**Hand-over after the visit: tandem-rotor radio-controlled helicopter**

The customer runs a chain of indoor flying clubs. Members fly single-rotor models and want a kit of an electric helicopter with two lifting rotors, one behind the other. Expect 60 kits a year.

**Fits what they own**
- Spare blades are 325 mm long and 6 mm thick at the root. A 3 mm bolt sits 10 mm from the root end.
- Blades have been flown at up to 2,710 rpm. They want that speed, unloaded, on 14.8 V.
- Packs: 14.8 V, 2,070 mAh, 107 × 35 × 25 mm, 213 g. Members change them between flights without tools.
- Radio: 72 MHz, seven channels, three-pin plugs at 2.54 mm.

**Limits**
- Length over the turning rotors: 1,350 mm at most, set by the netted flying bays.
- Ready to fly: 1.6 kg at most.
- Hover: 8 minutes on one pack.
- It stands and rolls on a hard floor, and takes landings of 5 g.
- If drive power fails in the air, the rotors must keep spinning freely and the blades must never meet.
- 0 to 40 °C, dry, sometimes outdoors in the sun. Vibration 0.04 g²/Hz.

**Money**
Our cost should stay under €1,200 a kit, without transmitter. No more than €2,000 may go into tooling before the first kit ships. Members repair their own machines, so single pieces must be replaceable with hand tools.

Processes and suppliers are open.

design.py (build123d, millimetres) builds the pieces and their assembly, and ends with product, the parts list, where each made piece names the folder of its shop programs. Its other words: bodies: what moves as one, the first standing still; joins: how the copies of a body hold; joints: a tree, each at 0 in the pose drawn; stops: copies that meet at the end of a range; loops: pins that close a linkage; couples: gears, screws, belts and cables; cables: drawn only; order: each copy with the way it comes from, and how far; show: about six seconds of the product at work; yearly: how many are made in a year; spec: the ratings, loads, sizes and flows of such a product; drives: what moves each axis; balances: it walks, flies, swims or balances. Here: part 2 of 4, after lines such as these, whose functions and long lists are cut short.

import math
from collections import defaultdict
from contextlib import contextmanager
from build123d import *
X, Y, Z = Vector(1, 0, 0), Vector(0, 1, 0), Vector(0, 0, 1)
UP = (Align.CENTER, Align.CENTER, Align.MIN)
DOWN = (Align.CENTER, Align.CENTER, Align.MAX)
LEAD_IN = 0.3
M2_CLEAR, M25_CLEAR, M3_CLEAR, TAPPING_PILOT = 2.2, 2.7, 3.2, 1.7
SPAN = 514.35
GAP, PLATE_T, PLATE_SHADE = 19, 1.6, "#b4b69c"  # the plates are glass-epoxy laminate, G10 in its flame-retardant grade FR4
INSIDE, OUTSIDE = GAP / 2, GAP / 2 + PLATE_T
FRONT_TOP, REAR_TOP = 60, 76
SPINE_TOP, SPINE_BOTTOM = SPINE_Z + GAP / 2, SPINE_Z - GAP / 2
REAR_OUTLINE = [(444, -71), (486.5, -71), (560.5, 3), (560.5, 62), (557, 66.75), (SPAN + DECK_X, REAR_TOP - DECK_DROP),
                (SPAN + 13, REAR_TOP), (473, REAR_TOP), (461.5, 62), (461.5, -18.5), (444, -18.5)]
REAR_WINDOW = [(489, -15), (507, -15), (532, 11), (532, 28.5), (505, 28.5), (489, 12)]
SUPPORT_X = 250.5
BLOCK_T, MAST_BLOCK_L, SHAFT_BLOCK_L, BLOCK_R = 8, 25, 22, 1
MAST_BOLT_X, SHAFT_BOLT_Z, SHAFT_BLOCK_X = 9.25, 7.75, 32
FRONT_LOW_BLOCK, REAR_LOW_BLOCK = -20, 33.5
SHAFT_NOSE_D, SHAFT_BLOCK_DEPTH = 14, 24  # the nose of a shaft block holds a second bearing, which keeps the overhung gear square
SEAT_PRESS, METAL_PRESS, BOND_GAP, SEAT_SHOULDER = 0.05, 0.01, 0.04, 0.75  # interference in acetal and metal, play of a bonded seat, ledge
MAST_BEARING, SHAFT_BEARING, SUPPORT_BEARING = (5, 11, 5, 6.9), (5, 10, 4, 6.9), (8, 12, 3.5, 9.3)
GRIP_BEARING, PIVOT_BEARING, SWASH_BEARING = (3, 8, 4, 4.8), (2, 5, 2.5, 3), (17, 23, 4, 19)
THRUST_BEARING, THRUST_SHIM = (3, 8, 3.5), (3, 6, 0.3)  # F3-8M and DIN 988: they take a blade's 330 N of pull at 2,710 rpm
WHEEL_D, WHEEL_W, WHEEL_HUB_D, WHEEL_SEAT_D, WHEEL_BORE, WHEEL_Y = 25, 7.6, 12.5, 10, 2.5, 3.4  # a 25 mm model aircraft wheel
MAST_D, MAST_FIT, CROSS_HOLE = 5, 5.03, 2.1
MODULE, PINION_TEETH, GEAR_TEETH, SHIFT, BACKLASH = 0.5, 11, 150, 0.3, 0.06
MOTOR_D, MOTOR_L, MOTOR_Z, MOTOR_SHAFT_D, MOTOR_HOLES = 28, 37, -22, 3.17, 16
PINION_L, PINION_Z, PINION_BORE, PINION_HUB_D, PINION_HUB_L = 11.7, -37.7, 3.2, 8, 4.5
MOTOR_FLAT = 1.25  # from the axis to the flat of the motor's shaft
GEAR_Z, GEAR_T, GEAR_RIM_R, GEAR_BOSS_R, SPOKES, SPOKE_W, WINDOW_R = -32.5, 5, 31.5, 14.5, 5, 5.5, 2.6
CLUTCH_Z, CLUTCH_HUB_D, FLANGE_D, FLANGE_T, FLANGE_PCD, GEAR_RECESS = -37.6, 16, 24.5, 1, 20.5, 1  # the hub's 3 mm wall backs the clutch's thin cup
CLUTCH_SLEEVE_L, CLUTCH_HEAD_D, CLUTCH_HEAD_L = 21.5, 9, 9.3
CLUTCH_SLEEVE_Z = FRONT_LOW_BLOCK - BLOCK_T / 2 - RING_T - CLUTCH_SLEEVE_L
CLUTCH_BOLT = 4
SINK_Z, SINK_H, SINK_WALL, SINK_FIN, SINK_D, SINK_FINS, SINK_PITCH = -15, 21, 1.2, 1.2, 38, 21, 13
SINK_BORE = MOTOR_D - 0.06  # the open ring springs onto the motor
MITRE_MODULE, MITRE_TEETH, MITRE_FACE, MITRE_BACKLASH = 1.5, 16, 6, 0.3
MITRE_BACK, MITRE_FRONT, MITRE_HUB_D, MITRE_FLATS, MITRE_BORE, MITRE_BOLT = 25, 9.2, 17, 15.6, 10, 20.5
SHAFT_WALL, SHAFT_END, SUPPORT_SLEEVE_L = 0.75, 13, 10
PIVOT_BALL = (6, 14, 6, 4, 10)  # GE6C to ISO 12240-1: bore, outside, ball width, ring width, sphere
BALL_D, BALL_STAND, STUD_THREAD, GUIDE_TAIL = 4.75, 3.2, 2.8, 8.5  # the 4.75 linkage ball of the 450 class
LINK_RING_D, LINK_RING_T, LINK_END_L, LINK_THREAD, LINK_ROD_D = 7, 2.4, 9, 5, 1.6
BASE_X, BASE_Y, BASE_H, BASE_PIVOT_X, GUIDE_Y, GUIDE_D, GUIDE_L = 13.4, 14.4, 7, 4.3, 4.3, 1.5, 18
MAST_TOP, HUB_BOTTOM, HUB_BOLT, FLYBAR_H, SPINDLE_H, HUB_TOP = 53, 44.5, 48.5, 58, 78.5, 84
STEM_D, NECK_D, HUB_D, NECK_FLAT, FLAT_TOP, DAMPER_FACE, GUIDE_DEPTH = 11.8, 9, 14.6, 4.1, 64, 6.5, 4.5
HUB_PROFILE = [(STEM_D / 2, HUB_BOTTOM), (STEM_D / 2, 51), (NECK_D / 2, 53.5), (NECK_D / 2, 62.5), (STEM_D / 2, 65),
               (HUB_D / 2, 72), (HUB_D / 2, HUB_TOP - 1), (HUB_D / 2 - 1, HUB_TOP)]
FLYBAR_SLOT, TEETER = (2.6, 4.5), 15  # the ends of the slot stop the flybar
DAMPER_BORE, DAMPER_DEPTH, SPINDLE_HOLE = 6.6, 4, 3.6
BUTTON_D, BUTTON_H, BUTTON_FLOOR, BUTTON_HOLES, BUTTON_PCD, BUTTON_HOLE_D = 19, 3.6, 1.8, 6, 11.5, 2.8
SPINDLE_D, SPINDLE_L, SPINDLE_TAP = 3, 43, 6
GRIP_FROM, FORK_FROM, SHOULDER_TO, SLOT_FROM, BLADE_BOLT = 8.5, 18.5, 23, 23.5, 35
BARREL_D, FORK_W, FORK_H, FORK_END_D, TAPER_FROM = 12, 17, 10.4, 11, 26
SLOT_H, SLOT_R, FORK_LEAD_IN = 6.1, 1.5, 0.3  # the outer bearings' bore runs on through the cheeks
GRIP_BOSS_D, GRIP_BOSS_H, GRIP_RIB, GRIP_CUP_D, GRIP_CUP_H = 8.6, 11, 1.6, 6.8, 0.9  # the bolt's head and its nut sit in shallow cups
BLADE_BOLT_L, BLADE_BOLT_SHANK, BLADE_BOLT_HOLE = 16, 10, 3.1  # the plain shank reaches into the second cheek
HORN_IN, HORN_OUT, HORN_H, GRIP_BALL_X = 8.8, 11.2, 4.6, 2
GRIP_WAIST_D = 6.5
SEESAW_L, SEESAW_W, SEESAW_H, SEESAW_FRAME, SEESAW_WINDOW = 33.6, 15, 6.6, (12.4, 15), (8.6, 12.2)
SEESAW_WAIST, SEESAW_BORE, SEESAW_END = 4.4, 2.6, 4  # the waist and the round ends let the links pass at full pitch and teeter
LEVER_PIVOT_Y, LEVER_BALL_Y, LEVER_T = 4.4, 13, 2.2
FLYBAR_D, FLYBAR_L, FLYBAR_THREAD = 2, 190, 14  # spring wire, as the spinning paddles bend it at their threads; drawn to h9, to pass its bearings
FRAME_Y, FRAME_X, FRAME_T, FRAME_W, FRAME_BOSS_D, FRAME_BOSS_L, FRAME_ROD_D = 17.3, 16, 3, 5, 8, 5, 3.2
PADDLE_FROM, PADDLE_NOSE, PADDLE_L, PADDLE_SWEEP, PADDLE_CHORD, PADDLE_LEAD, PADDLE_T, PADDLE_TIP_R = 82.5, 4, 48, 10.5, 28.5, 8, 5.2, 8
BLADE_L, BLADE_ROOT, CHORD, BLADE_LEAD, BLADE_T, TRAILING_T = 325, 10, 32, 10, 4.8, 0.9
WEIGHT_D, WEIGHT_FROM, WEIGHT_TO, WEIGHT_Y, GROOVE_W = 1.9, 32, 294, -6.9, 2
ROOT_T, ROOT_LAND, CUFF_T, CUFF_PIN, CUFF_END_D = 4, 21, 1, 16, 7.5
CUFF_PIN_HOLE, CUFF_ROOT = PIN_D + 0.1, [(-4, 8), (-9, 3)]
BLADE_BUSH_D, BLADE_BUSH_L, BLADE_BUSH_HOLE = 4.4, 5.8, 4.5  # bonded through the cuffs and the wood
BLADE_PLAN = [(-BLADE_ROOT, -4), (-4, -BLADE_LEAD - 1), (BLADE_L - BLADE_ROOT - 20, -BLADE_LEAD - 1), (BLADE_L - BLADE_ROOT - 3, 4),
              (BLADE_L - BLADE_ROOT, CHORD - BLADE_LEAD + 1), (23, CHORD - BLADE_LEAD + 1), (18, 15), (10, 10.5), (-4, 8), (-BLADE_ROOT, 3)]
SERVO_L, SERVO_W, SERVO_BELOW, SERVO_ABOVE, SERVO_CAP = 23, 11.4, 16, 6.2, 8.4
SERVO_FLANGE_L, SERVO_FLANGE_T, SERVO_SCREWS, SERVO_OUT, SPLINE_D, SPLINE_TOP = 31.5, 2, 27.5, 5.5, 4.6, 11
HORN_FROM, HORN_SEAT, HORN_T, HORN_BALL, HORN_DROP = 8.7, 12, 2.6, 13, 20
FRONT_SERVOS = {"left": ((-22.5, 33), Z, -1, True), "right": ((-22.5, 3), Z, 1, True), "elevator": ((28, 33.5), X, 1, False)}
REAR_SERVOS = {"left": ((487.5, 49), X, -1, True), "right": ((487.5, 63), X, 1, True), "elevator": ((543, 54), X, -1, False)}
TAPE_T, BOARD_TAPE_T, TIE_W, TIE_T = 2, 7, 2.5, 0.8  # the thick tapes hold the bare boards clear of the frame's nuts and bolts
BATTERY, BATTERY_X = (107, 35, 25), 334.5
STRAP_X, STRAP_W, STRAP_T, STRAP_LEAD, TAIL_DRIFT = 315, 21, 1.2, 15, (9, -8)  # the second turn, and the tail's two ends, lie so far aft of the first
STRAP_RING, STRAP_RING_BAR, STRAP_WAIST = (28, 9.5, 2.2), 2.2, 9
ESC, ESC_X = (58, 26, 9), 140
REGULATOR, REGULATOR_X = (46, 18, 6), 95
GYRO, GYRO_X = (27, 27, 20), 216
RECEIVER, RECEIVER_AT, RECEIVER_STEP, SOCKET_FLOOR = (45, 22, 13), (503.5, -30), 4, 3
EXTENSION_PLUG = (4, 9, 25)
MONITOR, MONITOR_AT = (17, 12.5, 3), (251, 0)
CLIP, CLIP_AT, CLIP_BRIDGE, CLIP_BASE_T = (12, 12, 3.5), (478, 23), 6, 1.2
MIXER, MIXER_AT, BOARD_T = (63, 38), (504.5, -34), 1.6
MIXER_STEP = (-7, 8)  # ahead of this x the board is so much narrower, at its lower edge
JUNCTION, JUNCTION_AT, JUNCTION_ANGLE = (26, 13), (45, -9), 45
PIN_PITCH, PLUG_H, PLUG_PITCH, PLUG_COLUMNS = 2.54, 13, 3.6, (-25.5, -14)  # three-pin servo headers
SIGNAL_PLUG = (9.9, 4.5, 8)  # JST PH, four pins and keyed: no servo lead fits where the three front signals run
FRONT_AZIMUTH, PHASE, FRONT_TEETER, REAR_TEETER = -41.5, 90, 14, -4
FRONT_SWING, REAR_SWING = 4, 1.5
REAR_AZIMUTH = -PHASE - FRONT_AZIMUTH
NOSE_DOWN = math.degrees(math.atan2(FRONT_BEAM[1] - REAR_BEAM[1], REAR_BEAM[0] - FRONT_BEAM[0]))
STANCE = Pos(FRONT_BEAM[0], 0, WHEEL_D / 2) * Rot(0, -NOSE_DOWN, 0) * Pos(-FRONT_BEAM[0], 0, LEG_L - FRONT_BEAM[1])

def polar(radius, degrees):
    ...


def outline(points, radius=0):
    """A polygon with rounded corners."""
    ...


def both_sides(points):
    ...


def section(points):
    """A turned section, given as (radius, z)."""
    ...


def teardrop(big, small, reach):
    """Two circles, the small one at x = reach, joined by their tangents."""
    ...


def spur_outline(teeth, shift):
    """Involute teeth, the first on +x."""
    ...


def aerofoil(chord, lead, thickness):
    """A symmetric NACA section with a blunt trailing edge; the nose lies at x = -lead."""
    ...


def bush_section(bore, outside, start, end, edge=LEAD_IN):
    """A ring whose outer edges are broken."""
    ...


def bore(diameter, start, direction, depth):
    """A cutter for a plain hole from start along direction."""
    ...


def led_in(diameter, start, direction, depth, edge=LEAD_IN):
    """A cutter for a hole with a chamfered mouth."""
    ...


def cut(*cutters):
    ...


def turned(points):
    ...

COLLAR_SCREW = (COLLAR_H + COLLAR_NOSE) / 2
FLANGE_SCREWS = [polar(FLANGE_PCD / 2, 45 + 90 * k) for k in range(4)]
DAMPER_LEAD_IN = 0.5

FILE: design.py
def make_rotor_hub():
    with BuildPart() as hub:
        revolve(section([(0, HUB_BOTTOM), *HUB_PROFILE, (0, HUB_TOP)]), Axis.Z)
        for s in (-1, 1):
            with Locations((s * (NECK_FLAT + 5), 0, FLAT_TOP)):
                Box(10, 20, 30, align=DOWN, mode=Mode.SUBTRACT)
            with Locations((s * (DAMPER_FACE + 5), 0, SPINDLE_H)):
                Box(10, 20, 20, mode=Mode.SUBTRACT)
            cut(led_in(DAMPER_BORE, (s * DAMPER_FACE, 0, SPINDLE_H), -s * X, DAMPER_DEPTH, DAMPER_LEAD_IN), bore(GUIDE_D + 0.05, (0, s * GUIDE_Y, HUB_BOTTOM), Z, GUIDE_DEPTH))
        with BuildSketch(Plane.XZ):
            with Locations((0, FLYBAR_H)):
                SlotOverall(FLYBAR_SLOT[1], FLYBAR_SLOT[0], rotation=90)
        extrude(amount=HUB_D, both=True, mode=Mode.SUBTRACT)
        cut(led_in(MAST_FIT, (0, 0, HUB_BOTTOM), Z, MAST_TOP + 0.5 - HUB_BOTTOM), bore(2, (0, 0, SPINDLE_H), Z, HUB_D))
        cut(*[bore(d, (-HUB_D, 0, z), X, 2 * HUB_D) for d, z in ((CROSS_HOLE, HUB_BOLT), (2, FLYBAR_H), (SPINDLE_HOLE, SPINDLE_H))])
    return hub.part


BUTTON_OUTSIDE = [(BUTTON_D / 2 - 3, 0), (BUTTON_D / 2, BUTTON_H - 1.2), (BUTTON_D / 2, BUTTON_H)]
BUTTON_DISH = [(BUTTON_D / 2 - 1, BUTTON_H), (BUTTON_D / 2 - 2, BUTTON_FLOOR)]
BUTTON_HOLES_AT = [polar(BUTTON_PCD / 2 - 0.5, 360 * k / BUTTON_HOLES) for k in range(BUTTON_HOLES)]


def make_head_button():
    with BuildPart() as button:
        revolve(section([(M2_CLEAR / 2, 0), *BUTTON_OUTSIDE, *BUTTON_DISH, (M2_CLEAR / 2, BUTTON_FLOOR)]), Axis.Z)
        cut(*[bore(BUTTON_HOLE_D, (x, y, 0), Z, BUTTON_H) for x, y in BUTTON_HOLES_AT])
    return button.part


def make_spindle():
    with BuildPart() as spindle:
        revolve(section(bush_section(0, SPINDLE_D, -SPINDLE_L / 2, SPINDLE_L / 2, 0.15)), Axis.Z)
        cut(*[bore(2, (0, 0, s * SPINDLE_L / 2), -s * Z, SPINDLE_TAP) for s in (-1, 1)])
    return spindle.part


GRIP_SPACER_L, GRIP_SPACER_BORE = GRIP_FROM - DAMPER_FACE, SPINDLE_D + 0.1


def make_grip_spacer():
    return turned([(GRIP_SPACER_BORE / 2, 0), (GRIP_BEARING[3] / 2, 0), (GRIP_BEARING[3] / 2, GRIP_SPACER_L), (GRIP_SPACER_BORE / 2, GRIP_SPACER_L)])


# The outer grip bearing slips in and is set with retaining compound, so that the thrust bearing takes the blade's pull.
GRIP_SEAT, GRIP_OUTER_SEAT, PIVOT_SEAT = GRIP_BEARING[1] - METAL_PRESS, GRIP_BEARING[1] + BOND_GAP, PIVOT_BEARING[1] - METAL_PRESS
OUTER_BEARING_X = SPINDLE_L / 2 - GRIP_BEARING[2]
THRUST_X = OUTER_BEARING_X - THRUST_SHIM[2] - THRUST_BEARING[2]
GRIP_TOP = GRIP_BOSS_H / 2 + GRIP_CUP_H


def make_blade_grip():
    """x along the blade from the mast, the pitch horn on +y. Turned over, it serves the other rotor."""
    barrel, widest, tip = BARREL_D / 2, FORK_W / 2, BLADE_BOLT + FORK_END_D / 2
    with BuildPart() as grip:
        with BuildSketch():  # the fork swells from the barrel in a round shoulder
            with BuildLine():
                Polyline((SHOULDER_TO, widest), (tip, widest), (tip, 0), (FORK_FROM, 0), (FORK_FROM, barrel))
                TangentArc((SHOULDER_TO, widest), (FORK_FROM, barrel), tangent=(-1, 0))
            make_face()
        revolve(axis=Axis.X)
        with BuildSketch() as plan:
            corner = polar(FORK_END_D / 2, 70)
            half = [(FORK_FROM, widest + 0.5), (TAPER_FROM, widest + 0.5), (BLADE_BOLT + corner[0], corner[1])]
            with BuildLine():
                Polyline(*half[::-1], *[(x, -y) for x, y in half])
                ThreePointArc((half[2][0], -half[2][1]), (tip, 0), half[2])
            make_face()
        extrude(amount=FORK_H / 2, both=True, mode=Mode.INTERSECT)
        with BuildSketch():  # the barrel runs out over the cheeks as a crown
            add(outline([(GRIP_FROM, 0), (GRIP_FROM, barrel - LEAD_IN), (GRIP_FROM + LEAD_IN, barrel), (FORK_FROM, barrel), (BLADE_BOLT - 3, FORK_H / 2 - 0.1), (BLADE_BOLT - 3, 0)]))
        revolve(axis=Axis.X)
        with BuildSketch(Plane.XZ):
            half = [(GRIP_FROM + 2, barrel - 0.2), (FORK_FROM, GRIP_TOP), (BLADE_BOLT - 3.5, GRIP_TOP)]
            add(outline(half + [(x, -z) for x, z in half[::-1]]))
        extrude(amount=GRIP_RIB / 2, both=True)
        with Locations((BLADE_BOLT, 0)):
            Cylinder(GRIP_BOSS_D / 2, 2 * GRIP_TOP)
        cut(*[bore(GRIP_CUP_D, (BLADE_BOLT, 0, s * GRIP_BOSS_H / 2), s * Z, GRIP_CUP_H) for s in (-1, 1)])
        extrude(outline([(GRIP_BALL_X, HORN_IN), (GRIP_FROM - 2, HORN_IN), (GRIP_FROM, HORN_IN - 2), (GRIP_FROM, barrel - 1), (SHOULDER_TO, barrel - 1),
                         (SHOULDER_TO, widest - 0.6), (GRIP_FROM, HORN_OUT), (GRIP_BALL_X, HORN_OUT)]), HORN_H / 2, both=True)
        add(bore(HORN_H, (GRIP_BALL_X, HORN_IN, 0), Y, HORN_OUT - HORN_IN))
        with BuildSketch(Plane.XZ):
            with Locations((SLOT_FROM + 15, 0)):
                RectangleRounded(30, SLOT_H, SLOT_R)
        extrude(amount=FORK_W, both=True, mode=Mode.SUBTRACT)
        cut(led_in(GRIP_SEAT, (GRIP_FROM, 0, 0), X, GRIP_BEARING[2]), bore(GRIP_WAIST_D, (0, 0, 0), X, BLADE_BOLT))
        cut(led_in(GRIP_OUTER_SEAT, (tip, 0, 0), -X, tip - THRUST_X, FORK_LEAD_IN))
        cut(bore(BLADE_BOLT_HOLE, (BLADE_BOLT, 0, -GRIP_BOSS_H), Z, 2 * GRIP_BOSS_H), bore(2, (GRIP_BALL_X, HORN_IN, 0), Y, 5))
    return grip.part


def make_seesaw():
    """A frame round the hub's neck: it rocks about x and carries the flybar along y."""
    with BuildPart() as seesaw:
        _, outside, width, _ = PIVOT_BEARING
        seat = SEESAW_L / 2 - width
        quarter = [(SEESAW_W / 2, SEESAW_FRAME[0] / 2), (SEESAW_WAIST / 2, SEESAW_FRAME[1] / 2), (SEESAW_WAIST / 2, SEESAW_L / 2 - SEESAW_END), (SEESAW_H / 2, seat - 0.3), (SEESAW_H / 2, SEESAW_L / 2)]
        with BuildSketch() as plan:
            add(outline(both_sides([(x, -y) for x, y in quarter[::-1]] + quarter)))
            fillet([v for v in plan.vertices() if abs(v.Y) < seat and abs(v.X) < SEESAW_H], 1.3)
            RectangleRounded(*SEESAW_WINDOW, 1.6, mode=Mode.SUBTRACT)
        extrude(amount=SEESAW_H / 2, both=True)
        for s in (-1, 1):
            with BuildSketch(Plane(origin=(0, s * SEESAW_L / 2, 0), z_dir=-s * Y)):
                Circle(SEESAW_H)
                Circle(SEESAW_H / 2 - 0.05, mode=Mode.SUBTRACT)
            extrude(amount=SEESAW_END, mode=Mode.SUBTRACT)
            cut(led_in(PIVOT_SEAT, (s * SEESAW_W / 2, 0, 0), -s * X, width), led_in(PIVOT_SEAT, (0, s * SEESAW_L / 2, 0), -s * Y, width),
                bore(2, (0, s * LEVER_PIVOT_Y, 0), s * X, SEESAW_W))
        cut(bore(outside - 1, (-SEESAW_W, 0, 0), X, 2 * SEESAW_W), bore(SEESAW_BORE, (0, -SEESAW_L, 0), Y, 2 * SEESAW_L))
        cut(*[bore(outside - 1.5, (0, s * seat, 0), -s * Y, 0.3) for s in (-1, 1)])  # clear of the inner rings
    return seesaw.part


SEESAW_SPACER_L = SEESAW_W / 2 - PIVOT_BEARING[2] - NECK_FLAT


def make_seesaw_spacer():
    """Between the hub's flat and the inner ring of a seesaw bearing: it centres the seesaw, and the pivot screw draws up against it."""
    return turned([(CROSS_HOLE / 2, 0), (PIVOT_BEARING[3] / 2, 0), (PIVOT_BEARING[3] / 2, SEESAW_SPACER_L), (CROSS_HOLE / 2, SEESAW_SPACER_L)])


FRAME_NOSE = FRAME_Y - SEESAW_L / 2 - 0.05


def make_flybar_arm():
    """Clamped on the flybar, along z, by a set screw; its nose bears on the inner ring of the flybar's bearing."""
    with BuildPart() as arm:
        with BuildSketch():
            SlotCenterToCenter(2 * FRAME_X, FRAME_W)
        extrude(amount=FRAME_T)
        Cylinder(FRAME_BOSS_D / 2, FRAME_BOSS_L, align=UP)
        Cylinder(PIVOT_BEARING[3] / 2, FRAME_NOSE, align=DOWN)
        cut(bore(CROSS_HOLE, (0, 0, -1), Z, 2 * FRAME_BOSS_L), bore(3, (0, 0, FRAME_BOSS_L / 2), Y, FRAME_BOSS_D))
        cut(*[bore(M2_CLEAR, (s * FRAME_X, 0, 0), Z, FRAME_T) for s in (-1, 1)])
    return arm.part


FRAME_ROD_TAP, FRAME_ROD_NECK = 6.5, 2.4


def make_flybar_control_rod():
    """Joins the two flybar arms; the washout's link sits on the ball in its middle."""
    with BuildPart() as rod:
        waist = math.sqrt(BALL_D ** 2 - FRAME_ROD_NECK ** 2) / 2
        half = [(0, FRAME_Y), (FRAME_ROD_D / 2, FRAME_Y), (FRAME_ROD_D / 2, 5), (FRAME_ROD_NECK / 2, 4), (FRAME_ROD_NECK / 2, waist)]
        with BuildSketch(Plane.XZ):
            with BuildLine():
                Polyline(*half[::-1], *[(r, -z) for r, z in half])
                ThreePointArc((FRAME_ROD_NECK / 2, -waist), (BALL_D / 2, 0), half[-1])
            make_face()
        revolve(axis=Axis.Z)
        cut(*[bore(2, (0, 0, s * FRAME_Y), -s * Z, FRAME_ROD_TAP) for s in (-1, 1)])
    return rod.part


def wire_rod(diameter, length):
    with BuildPart() as rod:
        Cylinder(diameter / 2, length)
    return rod.part


def make_flybar():
    return wire_rod(FLYBAR_D, FLYBAR_L)


PADDLE_THREAD = FLYBAR_L / 2 - PADDLE_FROM + 1


def make_paddle():
    """x along the flybar from where it screws in, the trailing edge at +y."""
    trailing = PADDLE_CHORD - PADDLE_LEAD
    with BuildPart() as paddle:
        with BuildSketch(Plane.YZ.offset(-1)):
            add(aerofoil(PADDLE_CHORD, PADDLE_LEAD, PADDLE_T))
        extrude(amount=PADDLE_L + PADDLE_SWEEP + 2)
        with BuildSketch() as plan:
            add(outline([(0, -3), (PADDLE_NOSE, -PADDLE_LEAD - 0.5), (PADDLE_L, -PADDLE_LEAD - 0.5), (PADDLE_L + PADDLE_SWEEP, trailing + 0.5),
                         (PADDLE_NOSE, trailing + 0.5), (PADDLE_NOSE, 7), (0, 3)]))
            fillet([v for v in plan.vertices() if 3 < v.Y < trailing], 3.5)
            fillet(plan.vertices().group_by(Axis.Y)[0].sort_by(Axis.X)[-1], PADDLE_TIP_R)
        extrude(amount=PADDLE_T, both=True, mode=Mode.INTERSECT)
        cut(bore(FLYBAR_D, (0, 0, 0), X, PADDLE_THREAD))
    return paddle.part


def whole_blade():
    """x from the bolt toward the tip, the trailing edge at +y."""
    with BuildPart(mode=Mode.PRIVATE) as blade:
        with BuildSketch(Plane.YZ.offset(-BLADE_ROOT - 1)):
            add(aerofoil(CHORD, BLADE_LEAD, BLADE_T))
        extrude(amount=BLADE_L + 2)
        extrude(outline(BLADE_PLAN), BLADE_T, both=True, mode=Mode.INTERSECT)
    return blade.part


def weight_groove():
    """Closed at both ends, so that the rod can't be thrown."""
    with BuildPart(mode=Mode.PRIVATE) as groove:
        with BuildSketch(Plane.XY.offset(-GROOVE_W / 2)):
            with Locations(((WEIGHT_FROM + WEIGHT_TO) / 2, WEIGHT_Y)):
                SlotCenterToCenter(WEIGHT_TO - WEIGHT_FROM, GROOVE_W)
        extrude(amount=BLADE_T)
    return groove.part


def make_blade():
    """Shaped in one piece; the film goes over the whole of it once the weight and the cuffs are bonded."""
    with BuildPart() as blade:
        add(whole_blade())
        for s in (-1, 1):
            with Locations((ROOT_LAND - 20, 0, s * (ROOT_T / 2 + 1))):
                Box(40, 2 * CHORD, 2, mode=Mode.SUBTRACT)
        cut(weight_groove(), bore(BLADE_BUSH_HOLE, (0, 0, -BLADE_T), Z, 2 * BLADE_T), bore(CUFF_PIN_HOLE, (CUFF_PIN, 0, -BLADE_T), Z, 2 * BLADE_T))
    return blade.part


def make_blade_weight():
    return wire_rod(WEIGHT_D, WEIGHT_TO - WEIGHT_FROM)


def make_blade_bush():
    return turned(bush_section(BLADE_BOLT_HOLE, BLADE_BUSH_D, -BLADE_BUSH_L / 2, BLADE_BUSH_L / 2))


def make_root_cuff():
    """Black glass-epoxy, bonded to the bare wood with epoxy and pinned flush: it takes the blade's pull to the bush."""
    with BuildPart() as cuff:
        with BuildSketch() as plan:
            x, y = polar(CUFF_END_D / 2, 78)
            half = [(CUFF_PIN + x, y), *CUFF_ROOT]
            with BuildLine():
                Polyline(*half, *[(x, -y) for x, y in half[::-1]])
                ThreePointArc((CUFF_PIN + x, -y), (CUFF_PIN + CUFF_END_D / 2, 0), half[0])
            make_face()
            fillet([v for v in plan.vertices() if v.X < 0], 3)
            Circle(BLADE_BUSH_HOLE / 2, mode=Mode.SUBTRACT)
            with Locations((CUFF_PIN, 0)):
                Circle(CUFF_PIN_HOLE / 2, mode=Mode.SUBTRACT)
        extrude(amount=CUFF_T)
    return cuff.part


# Pushrods: stainless wire with an M1.6 thread cut on both ends. The nylon links grip the thread, and their balls keep them from turning.
RODS = {"Short pushrod": 11, "Medium pushrod": 21, "Pitch pushrod": 30, "Servo pushrod": 35, "Long pushrod": 60}


def make_pushrod(name):
    return wire_rod(LINK_ROD_D, RODS[name])


def make_tape(length, width, thickness):
    """Double-sided foam tape."""
    with BuildPart() as tape:
        with BuildSketch():
            RectangleRounded(length, width, 1)
        extrude(amount=thickness)
    return tape.part


def circuit_board(edge):
    with BuildPart() as board:
        with BuildSketch():
            add(outline(edge, 1))
        extrude(amount=BOARD_T)
    return board.part


def make_mixer_board():
    (x, y), (step, inset) = (size / 2 for size in MIXER), MIXER_STEP
    return circuit_board([(x, y), (-x, y), (-x, -y), (step, -y), (step, inset - y), (x, inset - y)])


def make_junction_board():
    x, y = (size / 2 for size in JUNCTION)
    return circuit_board(both_sides([(x, -y), (x, y)]))


# ======================================================================== Bought parts
CAP_HEADS, BUTTON_HEADS = {2: (3.8, 2, 1.5), 3: (5.5, 3, 2.5)}, {2.5: (4.7, 1.4, 1.5)}  # across, high, key
PAN_HEADS = {2: (4, 1.6), 2.2: (4.2, 1.8)}
NUTS = {2: (4, 1.6, 0.6), 2.5: (5, 2, 0.75), 3: (5.5, 2.4, 1.6)}  # across flats, high, nylon ring
WASHER_T, SEAM = 0.5, 0.25


def seam(length, width, radius, z):
    """A cutter for the groove where two parts of a case meet."""
    with BuildPart(mode=Mode.PRIVATE) as groove:
        with BuildSketch(Plane.XY.offset(z)):
            Rectangle(length + 2, width + 2)
            RectangleRounded(length - 2 * SEAM, width - 2 * SEAM, radius - SEAM, mode=Mode.SUBTRACT)
        extrude(amount=SEAM / 2, both=True)
    return groove.part


def make_cap_screw(d, length):
    across, high, key = CAP_HEADS[d]
    with BuildPart() as screw:
        revolve(section([(0, -length), (d * 0.38, -length), (d / 2, d * 0.12 - length), (d / 2, 0), (across / 2, 0), (across / 2, high * 0.9), (across / 2 - 0.2, high), (0, high)]), Axis.Z)
        with BuildSketch(Plane.XY.offset(high)):
            RegularPolygon(key / 2, 6, major_radius=False)
        extrude(amount=-0.55 * high, mode=Mode.SUBTRACT)
    return screw.part


def make_button_screw(d, length):
    across, high, key = BUTTON_HEADS[d]
    with BuildPart() as screw:
        with BuildSketch(Plane.XZ):
            with BuildLine():
                Polyline((0.2 * across, high), (0, high), (0, -length), (d * 0.38, -length), (d / 2, d * 0.12 - length), (d / 2, 0), (across / 2, 0), (across / 2, 0.2 * high))
                RadiusArc((across / 2, 0.2 * high), (0.2 * across, high), -0.55 * across)
            make_face()
        revolve(axis=Axis.Z)
        with BuildSketch(Plane.XY.offset(high)):
            RegularPolygon(key / 2, 6, major_radius=False)
        extrude(amount=-0.65 * high, mode=Mode.SUBTRACT)
    return screw.part


def make_pan_screw(d, length, point=0.12):
    across, high = PAN_HEADS[d]
    with BuildPart() as screw:
        revolve(section([(0, -length), (max(d / 2 - d * point, 0.2), -length), (d / 2, d * point - length), (d / 2, 0), (across / 2, 0), (across / 2, high * 0.45),
                         (across * 0.43, high * 0.8), (across * 0.3, high), (0, high)]), Axis.Z)
        with BuildSketch(Plane.XY.offset(high)):
            Rectangle(d, d / 4)
            Rectangle(d / 4, d)
        extrude(amount=-0.55 * high, mode=Mode.SUBTRACT)
    return screw.part


def make_pivot_screw():
    """DIN 920 M2x6: its small head bears on the inner ring only, and passes under the mixing lever."""
    with BuildPart() as screw:
        revolve(section([(0, -6), (0.76, -6), (1, -5.76), (1, 0), (1.4, 0), (1.4, 1.2), (0, 1.2)]), Axis.Z)
        with Locations((0, 0, 1.2)):
            Box(3, 0.5, 0.6, align=DOWN, mode=Mode.SUBTRACT)
    return screw.part


def make_set_screw():
    with BuildPart() as screw:
        revolve(section([(0, -3), (1.15, -3), (1.5, -2.64), (1.5, 0), (0, 0)]), Axis.Z)
        with BuildSketch():
            RegularPolygon(0.75, 6, major_radius=False)
        extrude(amount=-1.2, mode=Mode.SUBTRACT)
    return screw.part


def make_lock_nut(d):
    flats, high, insert = NUTS[d]
    with BuildPart() as nut:
        with BuildSketch():
            RegularPolygon(flats / 2, 6, major_radius=False)
        extrude(amount=high)
        Cylinder(flats / 2 - 0.15, high + insert, align=UP)
        cut(bore(d, (0, 0, 0), Z, high + insert))
    return nut.part


def make_ring(inside, outside, thickness):
    return turned([(inside / 2, 0), (outside / 2, 0), (outside / 2, thickness), (inside / 2, thickness)])


def make_dowel(d, length):
    return turned(bush_section(0, d, 0, length, d / 10))


def make_inner_race(bearing):
    """With the groove in which the balls run."""
    inside, _, width, inner = bearing
    r, deep = inner / 2, (inner - inside) / 6
    return turned([(inside / 2, 0), (r, 0), (r, 0.3 * width), (r - deep, width / 2), (r, 0.7 * width), (r, width), (inside / 2, width)])


def make_outer_race(bearing):
    """With its balls and shields, which lie a little below the faces."""
    inside, outside, width, inner = bearing
    shield, lip = inner / 2 + 0.03, max(0.42 * outside, outside / 2 - 0.9)
    balls = [(shield, 0.7 * width), (shield - (inner - inside) / 6, width / 2), (shield, 0.3 * width)]
    return turned([(shield, 0.2), (lip, 0.2), (lip, 0), (outside / 2, 0), (outside / 2, width), (lip, width), (lip, width - 0.2), (shield, width - 0.2), *balls])


THRUST_WASHER_T = 1


def make_thrust_race():
    """The housing washer with the balls in their cage; its back is z = 0."""
    inside, outside, height = THRUST_BEARING
    hole, rim, top = inside / 2 + 0.1, outside / 2 - 0.02, height - THRUST_WASHER_T - 0.02
    return turned([(hole, 0), (rim, 0), (rim, THRUST_WASHER_T), (rim - 0.3, THRUST_WASHER_T), (rim - 0.3, top), (hole, top)])


def make_thrust_washer():
    inside, outside, height = THRUST_BEARING
    return turned([(inside / 2, height - THRUST_WASHER_T), (outside / 2 - 0.1, height - THRUST_WASHER_T), (outside / 2 - 0.1, height), (inside / 2, height)])


def make_pivot_ball():
    inside, _, width, _, ball = PIVOT_BALL
    with BuildPart() as piece:
        Sphere(ball / 2)
        Box(ball, ball, width, mode=Mode.INTERSECT)
        Cylinder(inside / 2, ball, mode=Mode.SUBTRACT)
    return piece.part


def make_pivot_race():
    _, outside, _, width, ball = PIVOT_BALL
    with BuildPart() as piece:
        Cylinder(outside / 2, width)
        Sphere(ball / 2 + 0.03, mode=Mode.SUBTRACT)
    return piece.part


def make_damper():
    """An O-ring 3 x 2 in its free size, before it is squeezed in the hub's bore."""
    with BuildPart() as ring:
        Torus(2.5, 1)
    return ring.part


def make_ball_stud(tail=0):
    """The shoulder lies at z = 0 and the M2 thread below it; the tail is the swashplate's anti-rotation pin."""
    with BuildPart() as stud:
        revolve(section([(0, -STUD_THREAD), (1, -STUD_THREAD), (1, 0), (1.8, 0), (1.8, 0.4), (1.2, 0.8), (1.2, BALL_STAND), (0, BALL_STAND)]), Axis.Z)
        with Locations((0, 0, BALL_STAND)):
            Sphere(BALL_D / 2)
        split(bisect_by=Plane.XY.offset(BALL_STAND + 2), keep=Keep.BOTTOM)
        if tail:
            add(bore(2, (0, 0, BALL_STAND), Z, tail))
        else:
            with BuildSketch(Plane.XY.offset(BALL_STAND + 2)):
                RegularPolygon(0.75, 6, major_radius=False)
            extrude(amount=-1.3, mode=Mode.SUBTRACT)
    return stud.part


def make_ball_link():
    """Snaps over a 4.75 ball at the origin; the rod screws in along +x."""
    with BuildPart() as link:
        with BuildSketch():
            add(teardrop(LINK_RING_D, 2.6, 5.5))
        extrude(amount=LINK_RING_T / 2, both=True)
        add(bore(3.2, (LINK_END_L - LINK_THREAD, 0, 0), X, LINK_THREAD))
        Sphere(BALL_D / 2 + 0.03, mode=Mode.SUBTRACT)
        cut(bore(LINK_ROD_D, (LINK_END_L - LINK_THREAD + 0.2, 0, 0), X, LINK_THREAD))
    return link.part


def make_servo_case():
    with BuildPart() as case:
        with BuildSketch(Plane.XY.offset(-SERVO_BELOW)):
            RectangleRounded(SERVO_L, SERVO_W, 0.8)
        extrude(amount=SERVO_BELOW + SERVO_ABOVE)
        with BuildSketch():
            RectangleRounded(SERVO_FLANGE_L, SERVO_W, 1.2)
            with GridLocations(SERVO_SCREWS, 0, 2, 1):
                Circle(1.15, mode=Mode.SUBTRACT)
        extrude(amount=SERVO_FLANGE_T)
        with BuildSketch():
            with Locations((SERVO_OUT, 0)):
                add(teardrop(SERVO_W - 0.6, 5, -6))
        extrude(amount=SERVO_CAP)
        cut(bore(SPLINE_D + 0.1, (SERVO_OUT, 0, 2), Z, SERVO_CAP), *[seam(SERVO_L, SERVO_W, 0.8, z) for z in (3.5 - SERVO_BELOW, -2)])
        with Locations((0, 0, -SERVO_BELOW)):
            with GridLocations(SERVO_L - 3.4, SERVO_W - 3.4, 2, 2):
                Cylinder(1.1, 0.6, align=UP, mode=Mode.SUBTRACT)
    return case.part


def make_servo_output():
    return turned([(0, 2), (SPLINE_D / 2, 2), (SPLINE_D / 2, SPLINE_TOP), (1, SPLINE_TOP), (1, 5), (0, 5)])


def make_servo_horn(length, top):
    with BuildPart() as horn:
        with BuildSketch(Plane.XY.offset(top)):
            add(teardrop(7.5, 5, length))
        extrude(amount=-HORN_T)
        add(bore(7.5, (0, 0, HORN_FROM), Z, top - HORN_FROM))
        cut(bore(SPLINE_D, (0, 0, 0), Z, SPLINE_TOP), bore(M2_CLEAR, (0, 0, 0), Z, top), bore(4.4, (0, 0, HORN_SEAT), Z, top), bore(2, (HORN_BALL, 0, 0), Z, top))
        cut(*[bore(1, (x, 0, 0), Z, top) for x in (HORN_BALL - 3, HORN_BALL + 3, HORN_BALL + 6) if x <= length])
    return horn.part


def make_wheel_hub():
    rim, seat, hole = WHEEL_HUB_D / 2, WHEEL_SEAT_D / 2, WHEEL_BORE / 2
    half = [(hole, LEAD_IN), (hole + LEAD_IN, 0), (hole + 1, 0), (hole + 1.4, 0.5), (rim - 1.4, 0.5), (rim - 1, 0), (rim, 0), (rim, 1), (seat, 1)]
    return turned(half + [(r, WHEEL_W - z) for r, z in half[::-1]])


def make_tyre():
    """The middle of the tread lies at z = 0."""
    half, bead = WHEEL_W / 2, WHEEL_W / 2 - 1
    with BuildPart() as tyre:
        with BuildSketch(Plane.XZ) as rubber:
            Polygon((WHEEL_SEAT_D / 2, -bead), (WHEEL_HUB_D / 2, -bead), (WHEEL_HUB_D / 2 + 0.3, -half), (WHEEL_D / 2, -half), (WHEEL_D / 2, half),
                    (WHEEL_HUB_D / 2 + 0.3, half), (WHEEL_HUB_D / 2, bead), (WHEEL_SEAT_D / 2, bead), align=None)
            fillet(rubber.vertices().group_by(Axis.X)[-1], 3)
        revolve(axis=Axis.Z)
    return tyre.part

def make_pinion():
    """Its set screw, toward +x, bears on the flat of the motor's shaft."""
    with BuildPart() as pinion:
        extrude(spur_outline(PINION_TEETH, SHIFT), PINION_L, dir=Z)
        Cylinder(PINION_HUB_D / 2, PINION_HUB_L, align=UP)
        cut(bore(PINION_BORE, (0, 0, 0), Z, PINION_L), bore(3, (0, 0, PINION_HUB_L / 2), X, PINION_HUB_D))
    return pinion.part


def make_heat_sink():
    """An open ring; the gap faces +y."""
    spread = SINK_PITCH * (SINK_FINS - 1)
    with BuildPart() as sink:
        with BuildSketch():
            Circle(MOTOR_D / 2 + SINK_WALL)
            with PolarLocations((SINK_D + MOTOR_D) / 4, SINK_FINS, 270 - spread / 2, spread, endpoint=True):
                RectangleRounded((SINK_D - MOTOR_D) / 2, SINK_FIN, 0.4)
            Circle(SINK_BORE / 2, mode=Mode.SUBTRACT)
            Polygon((0, 0), polar(2 * SINK_D, 275 + spread / 2), polar(2 * SINK_D, 265 - spread / 2), align=None, mode=Mode.SUBTRACT)
        extrude(amount=SINK_H)
    return sink.part


def make_weight_filler():
    """The epoxy over a blade's weight, sanded flush with the aerofoil."""
    with BuildPart() as filler:
        add(weight_groove())
        add(whole_blade(), mode=Mode.INTERSECT)
        split(bisect_by=Plane.XY.offset(WEIGHT_D / 2))
    return filler.part


def make_motor_stator():
    """The fixed can, with the wound stack inside; the mounting face is z = 0."""
    r, hole = MOTOR_D / 2, MOTOR_SHAFT_D / 2 + 0.03
    with BuildPart() as can:
        revolve(section([(hole, 0), (r - 1, 0), (r, 1), (r, MOTOR_L - 1.5), (r - 1.5, MOTOR_L), (hole, MOTOR_L), (hole, MOTOR_L - 5), (4, MOTOR_L - 5), (4, MOTOR_L - 7),
                         (hole, MOTOR_L - 7), (hole, 11), (10.5, 11), (10.5, MOTOR_L - 7.5), (4.5, MOTOR_L - 7.5), (4.5, MOTOR_L - 3), (r - 0.8, MOTOR_L - 3), (r - 0.8, 5), (hole, 5)]), Axis.Z)
        add(make_ring(2 * hole, 8.5, 4).moved(Pos(0, 0, MOTOR_L - 8)))
        cut(*[bore(3, (0, s * MOTOR_HOLES / 2, 0), Z, 5) for s in (-1, 1)])
        cut(*[bore(4.5, (*polar(8.5, 72 * k), MOTOR_L - 3), Z, 3) for k in range(5)])
        cut(*[make_ring(MOTOR_D - 2 * SEAM, MOTOR_D + 1, SEAM).moved(Pos(0, 0, z)) for z in (5, MOTOR_L - 7)])  # seams of the end bells
    return can.part


def make_motor_rotor():
    r, foot = MOTOR_SHAFT_D / 2, PINION_Z - MOTOR_Z
    with BuildPart() as rotor:
        revolve(section([(0, foot + PINION_HUB_L), (r, foot + PINION_HUB_L), (r, 5.1), (4, 5.1), (4, 6), (12.7, 8), (12.7, 29), (10.8, 29), (10.8, 9.5), (r, 9.5), (r, MOTOR_L), (0, MOTOR_L)]), Axis.Z)
        with BuildSketch(Plane.XY.offset(foot)):
            Circle(r)
            split(bisect_by=Plane.YZ.offset(MOTOR_FLAT), keep=Keep.BOTTOM)
        extrude(amount=PINION_HUB_L)
    return rotor.part


def case(size, radius):
    with BuildPart() as piece:
        Box(*size, align=UP)
        fillet(piece.edges(), radius)
    return piece.part


def make_battery():
    return case(BATTERY, 2)


def make_speed_controller():
    """In heat-shrink, with the heat spreader on top and two capacitors at the supply end."""
    with BuildPart() as controller:
        add(case(ESC, 2))
        add(case((34, 18, ESC[2] + 0.8), 0.6).moved(Pos(-2, 0, 0)))
        add([bore(8, (ESC[0] / 2 - 2, s * 4.5, 4.6), X, 11) for s in (-1, 1)])
    return controller.part


def make_regulator():
    with BuildPart() as regulator:
        add(case(REGULATOR, 1.5))
        add(bore(10, (-8, 0, 1), Z, REGULATOR[2] + 3))
    return regulator.part


def make_gyro():
    with BuildPart() as gyro:
        add(case(GYRO, 1.2))
        cut(bore(4, (2, 7, GYRO[2] - 0.8), Z, 1), seam(*GYRO[:2], 1.2, 3))
        with Locations((0, 0, 6)):  # windows for the base's catches
            with GridLocations(12, GYRO[1], 2, 2):
                Box(7, 1.6, 1.2, mode=Mode.SUBTRACT)
        with Locations(*[(x, 3, GYRO[2]) for x in (-8, 9)]):
            Box(4, 5, 1.6, mode=Mode.SUBTRACT)
    return gyro.part


RECEIVER_SOCKETS = [(4.5 - RECEIVER[0] / 2, 7 - 2.8 * row) for row in range(6)]


def make_receiver():
    """The plugs stand in the step at -x; the crystal and its pull tab stand out of the lid."""
    length, width, height = RECEIVER
    with BuildPart() as receiver:
        add(case(RECEIVER, 1))
        with Locations((-length / 2, 0, height)):
            Box(18, width, 2 * RECEIVER_STEP, mode=Mode.SUBTRACT)
        with Locations(*[(x, y, SOCKET_FLOOR) for x, y in RECEIVER_SOCKETS]):
            Box(3 * PIN_PITCH, PIN_PITCH - 0.1, PLUG_H, align=UP, mode=Mode.SUBTRACT)
        with Locations((4, 5, height - 1)):
            Box(11, 5, 4, align=UP)
            Box(5, 0.6, 17, align=UP)
    return receiver.part


def make_battery_monitor():
    with BuildPart() as monitor:
        Box(*MONITOR[:2], BOARD_T, align=UP)
        with Locations((-2, -2, 0), (-2, 3, 0)):
            Box(6, 3, MONITOR[2], align=UP)
    return monitor.part


def make_monitor_plug():
    return case((14, 10, 4.5), 0.5)


def make_cable_clip():
    """A self-adhesive base with a bridge for a tie."""
    with BuildPart() as clip:
        with BuildSketch():
            RectangleRounded(*CLIP[:2], 1)
        extrude(amount=CLIP_BASE_T)
        Box(CLIP_BRIDGE, CLIP_BRIDGE, CLIP[2], align=UP)
        with Locations((0, 0, CLIP_BASE_T)):
            Box(TIE_W + 0.5, CLIP[1], 1.2, align=UP, mode=Mode.SUBTRACT)
    return clip.part


def make_ferrite_ring():
    with BuildPart() as ring:
        add(make_ring(9, 17, 7))
        fillet(ring.edges().filter_by(GeomType.CIRCLE), 1.5)
    return ring.part


def make_power_plug():
    """With grooves for the fingers."""
    with BuildPart() as plug:
        add(case((8.5, 8, 16), 1.5))
        with Locations(*[(s * 4.25, 0, z) for s in (-1, 1) for z in (9, 11, 13)]):
            Box(0.8, 8, 0.8, mode=Mode.SUBTRACT)
    return plug.part


def make_regulator_plug():
    return case((4, 7, 14), 0.6)


def make_servo_connector():
    """A three-pin header with the lead's plug on it."""
    with BuildPart() as plug:
        Box(3 * PIN_PITCH, PIN_PITCH - 0.1, PLUG_H, align=UP)
    return plug.part


def make_signal_connector():
    """A shrouded header with the lead's plug in it, and the slot for the plug's key."""
    length, width, height = SIGNAL_PLUG
    with BuildPart() as plug:
        Box(*SIGNAL_PLUG, align=UP)
        with Locations((0, width / 2, height)):
            Box(length / 2, 1, height - 2, align=DOWN, mode=Mode.SUBTRACT)
    return plug.part


def make_extension_plug():
    """A servo plug in the socket of an extension lead."""
    with BuildPart() as pair:
        add(case(EXTENSION_PLUG, 0.6))
        cut(seam(*EXTENSION_PLUG[:2], 0.6, 5))
    return pair.part


def band(points, width, thickness, head=None):
    """A tie or strap drawn tight round a convex outline of (y, z); its width lies along x."""
    with BuildPart() as tie:
        with BuildSketch(Plane.YZ):
            offset(outline(points), thickness, mode=Mode.ADD)
            if head:
                with Locations(head):
                    Rectangle(4, 4)
            add(outline(points), mode=Mode.SUBTRACT)
        extrude(amount=width / 2, both=True)
    return tie.part


LANE = [(16.3, -26.8), (16.3, -32.2)]  # the leads run along the spine's sides inside these corners
ESC_Z = SPINE_TOP + TAPE_T
UNDER = SPINE_BOTTOM - TAPE_T
RECEIVER_TIE_X, MIXER_TIE_X = 496, 499
RECEIVER_Y, BOARD_Y = OUTSIDE + TAPE_T, OUTSIDE + BOARD_TAPE_T


def plate_tie(x, side, out, top, bottom):
    """Through the gear window, over a unit on the rear plate, and round the plate's lower edge."""
    edge = REAR_OUTLINE[1][1] + x - TIE_W / 2 - REAR_OUTLINE[1][0]
    sill = REAR_WINDOW[0][1]
    return band([(side * y, z) for y, z in ((INSIDE, sill), (OUTSIDE, sill), (out, top), (out, bottom), (OUTSIDE, edge), (INSIDE, edge))], TIE_W, TIE_T, (side * (OUTSIDE + 3), sill + 1.5))


def make_spine_tie():
    return band(both_sides([(INSIDE, SPINE_TOP), *LANE, (INSIDE, SPINE_BOTTOM)]), TIE_W, TIE_T, (-INSIDE - 3, SPINE_TOP - 0.5))


def make_controller_tie():
    top = ESC_Z + ESC[2] + 0.8
    return band(both_sides([(9, top), (ESC[1] / 2, top - 1), *LANE, (INSIDE, SPINE_BOTTOM)]), TIE_W + 0.5, TIE_T, (-16.8, SPINE_TOP))


def make_regulator_tie():
    return band(both_sides([(INSIDE, SPINE_TOP), *LANE, (REGULATOR[1] / 2, UNDER - REGULATOR[2])]), TIE_W + 0.5, TIE_T, (-17.5, -34))


def make_receiver_tie():
    return plate_tie(RECEIVER_TIE_X, -1, RECEIVER_Y + RECEIVER[2], RECEIVER_AT[1] + RECEIVER[1] / 2, RECEIVER_AT[1] - RECEIVER[1] / 2)


def make_mixer_tie():
    return plate_tie(MIXER_TIE_X, 1, BOARD_Y + BOARD_T, MIXER_AT[1] + MIXER[1] / 2, MIXER_AT[1] - MIXER[1] / 2 + MIXER_STEP[1])


def make_clip_tie():
    """Through the clip's bridge and round two leads, each there and back."""
    under, over, half = OUTSIDE + CLIP_BASE_T + 1.2, OUTSIDE + CLIP[2] + 4.6, CLIP_BRIDGE / 2
    return band([(y, CLIP_AT[1] + z) for y, z in ((under, -half), (over - 1, -half), (over, 1 - half), (over, half - 1), (over - 1, half), (under, half))], TIE_W, TIE_T, (over + 1, CLIP_AT[1]))


def make_lead_tie(bundle):
    """Drawn tight round a bundle of leads, which runs along z."""
    with BuildPart() as tie:
        Cylinder(bundle / 2 + TIE_T, TIE_W)
        with Locations((bundle / 2, 0)):
            Box(3, 3.6, TIE_W + 1, align=(Align.MIN, Align.CENTER, Align.CENTER))
        Cylinder(bundle / 2, 2 * TIE_W, mode=Mode.SUBTRACT)
    return tie.part


STRAP_SIDE, STRAP_BOTTOM = BATTERY[1] / 2, UNDER - BATTERY[2]
STRAP_PATH = [(INSIDE, SPINE_TOP), LANE[0], (STRAP_SIDE, UNDER), (STRAP_SIDE, STRAP_BOTTOM + 1.1), (STRAP_SIDE - 1.1, STRAP_BOTTOM)]
RING_FACE = (Y + Z).normalized()  # the ring lies on the first turn, where this slopes from the spine's right edge to the leads
RING_PLANE = Plane(origin=Vector(0, INSIDE + LANE[0][0], SPINE_TOP + LANE[0][1]) / 2 + RING_FACE * STRAP_T, x_dir=X, z_dir=RING_FACE)


def make_battery_strap():
    """Two turns round spine and pack. The tail comes back over the ring, and lies aslant on the right side."""
    half, side, bottom = STRAP_W / 2, STRAP_SIDE + STRAP_T / 2, STRAP_BOTTOM - STRAP_T / 2
    ring = [RING_PLANE.from_local_coords((0, s * STRAP_RING[1] / 2, STRAP_RING[2] - STRAP_T / 2)) for s in (-1, 1)]
    (top_y, top), low = sorted((p.Y, p.Z) for p in ring)
    first = both_sides(STRAP_PATH)
    second = [(top_y, top), low, (side, UNDER), (side, bottom + 1.1), (side - 1.1, bottom), (1.1 - side, bottom), (-side, bottom + 1.1), (-side, UNDER),
              (-LANE[0][0] - STRAP_T / 2, LANE[0][1]), (-INSIDE, SPINE_TOP + STRAP_T)]
    with BuildPart() as strap:
        with BuildSketch(Plane.YZ):
            offset(outline(second), 2.5 * STRAP_T)
            add(outline(first), mode=Mode.SUBTRACT)
        extrude(amount=2 * STRAP_W, both=True)
        with BuildSketch(Plane.XZ):
            add(outline([(TAIL_DRIFT[0] + s * half, top + 4) for s in (-1, 1)] + [(TAIL_DRIFT[1] + s * half, STRAP_BOTTOM + 2) for s in (1, -1)]))
        extrude(amount=-BATTERY[1], mode=Mode.INTERSECT)
        add(band(first, STRAP_W, STRAP_T))
        with BuildSketch(Plane.YZ.offset(STRAP_LEAD)):
            offset(outline(second), 1.5 * STRAP_T)
            add(outline(first), mode=Mode.SUBTRACT)
        extrude(amount=half, both=True)
        aft, waist, (lane_y, lane_z) = STRAP_LEAD + half, STRAP_LEAD + half - STRAP_WAIST, LANE[0]  # the second turn is drawn forward into the ring
        with BuildSketch(Plane.XY.offset(lane_z)):
            add(outline([(aft, -INSIDE), (waist, lane_y), (waist, BATTERY[1]), (aft + 1, BATTERY[1])]))
        extrude(amount=GAP, mode=Mode.SUBTRACT)
        with BuildSketch(Plane.XZ):
            add(outline([(waist, lane_z), (aft, STRAP_BOTTOM + 2), (aft + 1, lane_z)]))
        extrude(amount=-BATTERY[1], mode=Mode.SUBTRACT)
        with Locations(RING_PLANE):
            Box(*STRAP_RING, align=UP, mode=Mode.SUBTRACT)
    return strap.part


def make_strap_ring():
    length, width, thickness = STRAP_RING
    with BuildPart() as ring:
        with BuildSketch():
            RectangleRounded(length, width, 3.5)
            RectangleRounded(length - 2 * STRAP_RING_BAR, width - 2 * STRAP_RING_BAR, 1.3, mode=Mode.SUBTRACT)
        extrude(amount=thickness)
    return ring.part


# ======================================================================== Where each copy goes, what holds it, and in which order
places, bodies = defaultdict(list), defaultdict(list)
joins, joints, loops, stops, drives, order = [], [], [], [], [], []
benches = [order]


def world(point):
    return list((STANCE * Pos(Vector(point))).position)


def heading(way):
    return list(Vector(way).normalized().rotate(Axis.Y, -NOSE_DOWN))


def legs(path):
    return [[round(v * move.length, 4) for v in heading(move)] for move in path]


def at(origin, z=Z, x=None):
    z = Vector(z).normalized()
    x = Vector(x) if x is not None else X if abs(z.X) < 0.9 else Z
    return Plane(origin=origin, z_dir=z, x_dir=x - z * x.dot(z))


def step(copy, way, travel=20, **words):
    """Copies of one piece that come the same way in a row share a step."""
    bench, entry = benches[-1], {"put": [copy], **({"from": heading(way), "travel": travel} if way is not None else {}), **words}
    last = bench[-1] if bench else {}
    if last.get("put", ["@"])[0].rpartition("-")[0] == copy.rpartition("-")[0] != "" and {**last, "put": 0} == {**entry, "put": 0}:
        last["put"].append(copy)
    else:
        bench.append(entry)


def register(piece, body, plane):
    places[piece].append(STANCE * plane.location)
    bodies[body].append(copy := f"{piece}-{len(places[piece])}")
    return copy


def put(piece, body, plane, way=None, travel=20, **held):
    """A copy goes in along its own z, or from the given way; held names its joins, such as press="Hub-1"."""
    copy = register(piece, body, plane)
    step(copy, plane.z_dir if way is None else way, travel)
    joins.extend([copy, other, how] for how, other in held.items())
    return copy


def put_unit(parts, plane, way, travel=20):
    """The fixed and the moving part of a bought unit, as (piece, body), go in together."""
    copies = [register(piece, body, plane) for piece, body in parts]
    benches[-1].append({"put": copies, "from": heading(way), "travel": travel})
    return copies


@contextmanager
def aside(name, way=None, travel=20, path=None, **words):
    """What is put inside this block is built on the bench first, and then fitted as one."""
    benches.append(steps := [])
    yield
    benches.pop()
    name = f"{name} {sum(map(len, places.values()))}"
    moves = {"path": legs(path)} if path else {"from": heading(way), "travel": travel}
    benches[-1].extend([{"group": name, "steps": steps}, {"put": ["@" + name], **moves, **words}])


def joint(name, kind, on, point, axis, limits=None, **words):
    joints.append({"name": name, "type": kind, "on": on, "moves": name, "at": world(point), "axis": heading(axis), **({"range": limits} if limits else {}), **words})


def bearing(kind, housing, fixed, turning, face, way, how="press", travel=12):
    """Into housing from way; face is the middle of the end that goes in first."""
    outer, inner = put_unit([(f"{kind} outer ring", fixed), (f"{kind} inner ring", turning)], at(face, way), way, travel)
    joins.append([outer, housing, how])
    return inner


def cross_bolt(piece, body, centre, way, grip, nut="Lock nut M2"):
    """A bolt from way through a grip, with its nut on the far side."""
    put(piece, body, at(centre + way * grip / 2, way), travel=25)
    put(nut, body, at(centre - way * grip / 2, -way), travel=8)


def ball_stud(body, shoulder, way, piece="Ball stud", **held):
    """Screwed home, in metal with thread lock and in nylon with cyanoacrylate; returns the ball's centre."""
    put(piece, body, at(shoulder, way), travel=4, **held)
    return shoulder + way * BALL_STAND


def ball_link(name, start, end, *path):
    """The longest pushrod that fits, with a ball link at each end; start and end are (body, ball centre, the stud's axis)."""
    (on, a, a_axis), (to, b, b_axis) = start, end
    along, room = (b - a).normalized(), (b - a).length - 2 * (LINK_END_L - LINK_THREAD + LEAD_IN)
    rod = max((rod for rod in RODS if RODS[rod] <= room), key=RODS.get)
    with aside(name, path=path):
        put(rod, name, at((a + b) / 2, along))
        for centre, axis, inward in ((a, a_axis, along), (b, b_axis, -along)):
            put("Ball link", name, at(centre, axis - inward * axis.dot(inward), inward), -inward, 8)
    joint(name, "ball", on, a, along)
    loops.append({"between": [name, to], "at": world(b), "axis": heading(along), "type": "ball"})


def swing(centre, axis, arm, other, length):
    """The angle through which an arm turns about an axis until its end lies at length from the other point."""
    reach = other - centre - axis * arm.dot(axis)
    spoke = arm - axis * arm.dot(axis)
    a, b = reach.dot(spoke), reach.dot(axis.cross(spoke))
    middle, spread = math.atan2(b, a), math.acos((reach.length ** 2 + spoke.length ** 2 - length ** 2) / 2 / math.hypot(a, b))
    return min((math.degrees(middle + s * spread) for s in (-1, 1)), key=abs)


def turn(vector, axis, degrees):
    return vector.rotate(Axis((0, 0, 0), axis), degrees)


def on_plate(point, y):
    return Vector(point[0], y, point[1])


def flat(side, layer=0, origin=(0, 0)):
    """Where a flat piece lies on the left (-1) or right (1) of the frame, over so many others."""
    return at(on_plate(origin, side * (INSIDE + layer * PLATE_T) + (PLATE_T if side > 0 else 0)), -Y)


class Rotor:
    """A head's own axes in the airframe. The rear rotor turns clockwise from above; the front one is its mirror image."""

    def __init__(self, name, x, top, azimuth, hand, teeter, swung, servos):
        self.name, self.teeter, self.swung, self.servos, self.hand = name, teeter, swung, servos, hand
        self.body, self.apex, self.top = f"{name} rotor", Vector(x, 0, 0), Vector(x, 0, top)
        self.x = turn(X, Z, azimuth)
        self.y = Z.cross(self.x) * hand
        self.balls = {}

    def height(self, h):
        return self.top + Z * h


FRONT = Rotor("front", 0, FRONT_TOP, FRONT_AZIMUTH, -1, FRONT_TEETER, FRONT_SWING, FRONT_SERVOS)
REAR = Rotor("rear", SPAN, REAR_TOP, REAR_AZIMUTH, 1, REAR_TEETER, REAR_SWING, REAR_SERVOS)
SHAFT_ANGLE = -FRONT_AZIMUTH - 180 / MITRE_TEETH  # a tooth of each shaft gear faces a gap of its mate
named = {}
# Level horns (20) give flat pitch, and 32 gives hover. Each servo has 45 degrees to either side of level, and the mixer uses 0 to 45 on all three
# for 20 degrees of collective, and 18 more or less on one, against half as much on the other two, for 10 degrees of swashplate tilt.
# Its end points keep the three together clear of -21, where the swashplate bottoms, and of 53, where the washout meets the hub.
SERVO_RANGE, LEVEL = [HORN_DROP - 45, HORN_DROP + 45], (HORN_DROP,) * 3


def controls(front, rear):
    """The left, right and elevator servo of each head while the rotors run; the spinning flybars lie level."""
    servos = {f"{rotor} {which} servo": angle for rotor, angles in (("front", front), ("rear", rear)) for which, angle in zip(("left", "right", "elevator"), angles)}
    return {**servos, **{f"{rotor.name} seesaw": rotor.teeter * rotor.hand * any(front) for rotor in (FRONT, REAR)}}


def fit_block(piece, kind, turning, centre, way, length_way, come):
    """A bearing block whose bearing is flush with the face toward way."""
    face, width = centre + way * BLOCK_T / 2, BEARINGS[kind][2]
    with aside(piece, come, 45):
        block = put(piece, "frame", at(face, way, length_way))
        if piece == "Shaft block":
            bearing(kind, block, "frame", turning, face - way * (SHAFT_BLOCK_DEPTH - width), -way)
        return bearing(kind, block, "frame", turning, face - way * width, way)


BEARINGS = {"Mast bearing": MAST_BEARING, "Shaft bearing": SHAFT_BEARING, "Support bearing": SUPPORT_BEARING,
            "Grip bearing": GRIP_BEARING, "Pivot bearing": PIVOT_BEARING, "Swashplate bearing": SWASH_BEARING}


def fit_mitre_gear(piece, body, apex, way, bolt, come):
    with aside("mitre gear", come, 30):
        gear = put(piece, body, at(apex, way, bolt))
        put("Gear sleeve", body, at(apex, way, bolt))
    cross_bolt("Cap screw M2x20", body, apex + way * MITRE_BOLT, bolt, MITRE_FLATS)
    return gear


def fit_mast(rotor):
    """Comes in from the open side, and is let down into mesh with the rotors in phase."""
    body, front = rotor.body, rotor is FRONT
    with aside(f"{rotor.name} mast", path=[(-X if front else X) * 2.3 + Z * 2.1, Y * 60]):
        put(f"{rotor.name.capitalize()} mast", body, at(rotor.apex, Z, rotor.x))
        if not front:
            fit_block("Mast block", "Mast bearing", body, rotor.apex + Z * REAR_LOW_BLOCK, -Z, X, -Z)
            put("Spacer ring", body, at(rotor.apex + Z * (REAR_LOW_BLOCK - BLOCK_T / 2), -Z))
        named[f"{rotor.name} mast gear"] = fit_mitre_gear("Mitre gear", body, rotor.apex, Z, rotor.x, -Z)
        if front:
            fit_block("Mast block", "Mast bearing", body, Z * FRONT_LOW_BLOCK, -Z, X, -Z)
            put("Spacer ring", body, at(Z * (FRONT_LOW_BLOCK - BLOCK_T / 2), -Z))
            with aside("main gear", -Z, 25):
                put("Main gear", body, at(Z * GEAR_Z))
                hub = put("Clutch hub", body, at(Z * CLUTCH_Z), -Z)
                for x, y in FLANGE_SCREWS:
                    put("Pan screw M2x5, thread lock", body, at((x, y, GEAR_Z + GEAR_RECESS - FLANGE_T), -Z))
                clutch = put("One-way bearing", body, at(Z * CLUTCH_Z), -Z, press=hub)
                # The clutch grips only while the motor drives; in autorotation the gear freewheels on the sleeve
                put("Clutch sleeve", body, at(Z * CLUTCH_SLEEVE_Z, Z, rotor.x), -Z, clamp=clutch)
            cross_bolt("Cap screw M2x12", body, Z * (CLUTCH_SLEEVE_Z + CLUTCH_BOLT), rotor.x, CLUTCH_HEAD_D)
        fit_block("Mast block", "Mast bearing", body, rotor.height(-BLOCK_T / 2), Z, X, Z)
        put("Mast collar", body, at(rotor.top, Z, rotor.x), travel=60)
        across = Z.cross(rotor.x)
        put("Set screw, thread lock", body, at(rotor.height(COLLAR_SCREW) + across * (MAST_D / 2 + 3), across))
    joint(body, "hinge", "frame", rotor.top, Z, **({"after": controls(LEVEL, LEVEL)} if front else {}))


def fit_shaft():
    body, bolt = "synchronizing shaft", turn(Z, X, SHAFT_ANGLE)
    with aside("shaft", Y, 40):
        shaft = put("Synchronizing shaft", body, at((0, 0, 0), X, bolt))
        put("Support sleeve", body, at(X * (SUPPORT_X + BLOCK_T / 2 - SUPPORT_BEARING[2] / 2 - SUPPORT_SLEEVE_L / 2), X), travel=260, glue=shaft)
        inner = fit_block("Support block", "Support bearing", body, X * SUPPORT_X, X, Z, X)
        joins.append([inner, "Support sleeve-1", "glue"])
        for rotor, way in ((FRONT, X), (REAR, -X)):
            fit_block("Shaft block", "Shaft bearing", body, rotor.apex + way * SHAFT_BLOCK_X, -way, Z, -way)
            named[f"{rotor.name} shaft gear"] = fit_mitre_gear("Nylon mitre gear", body, rotor.apex, way, bolt, -way)
    joint(body, "hinge", "frame", X * SUPPORT_X, X)
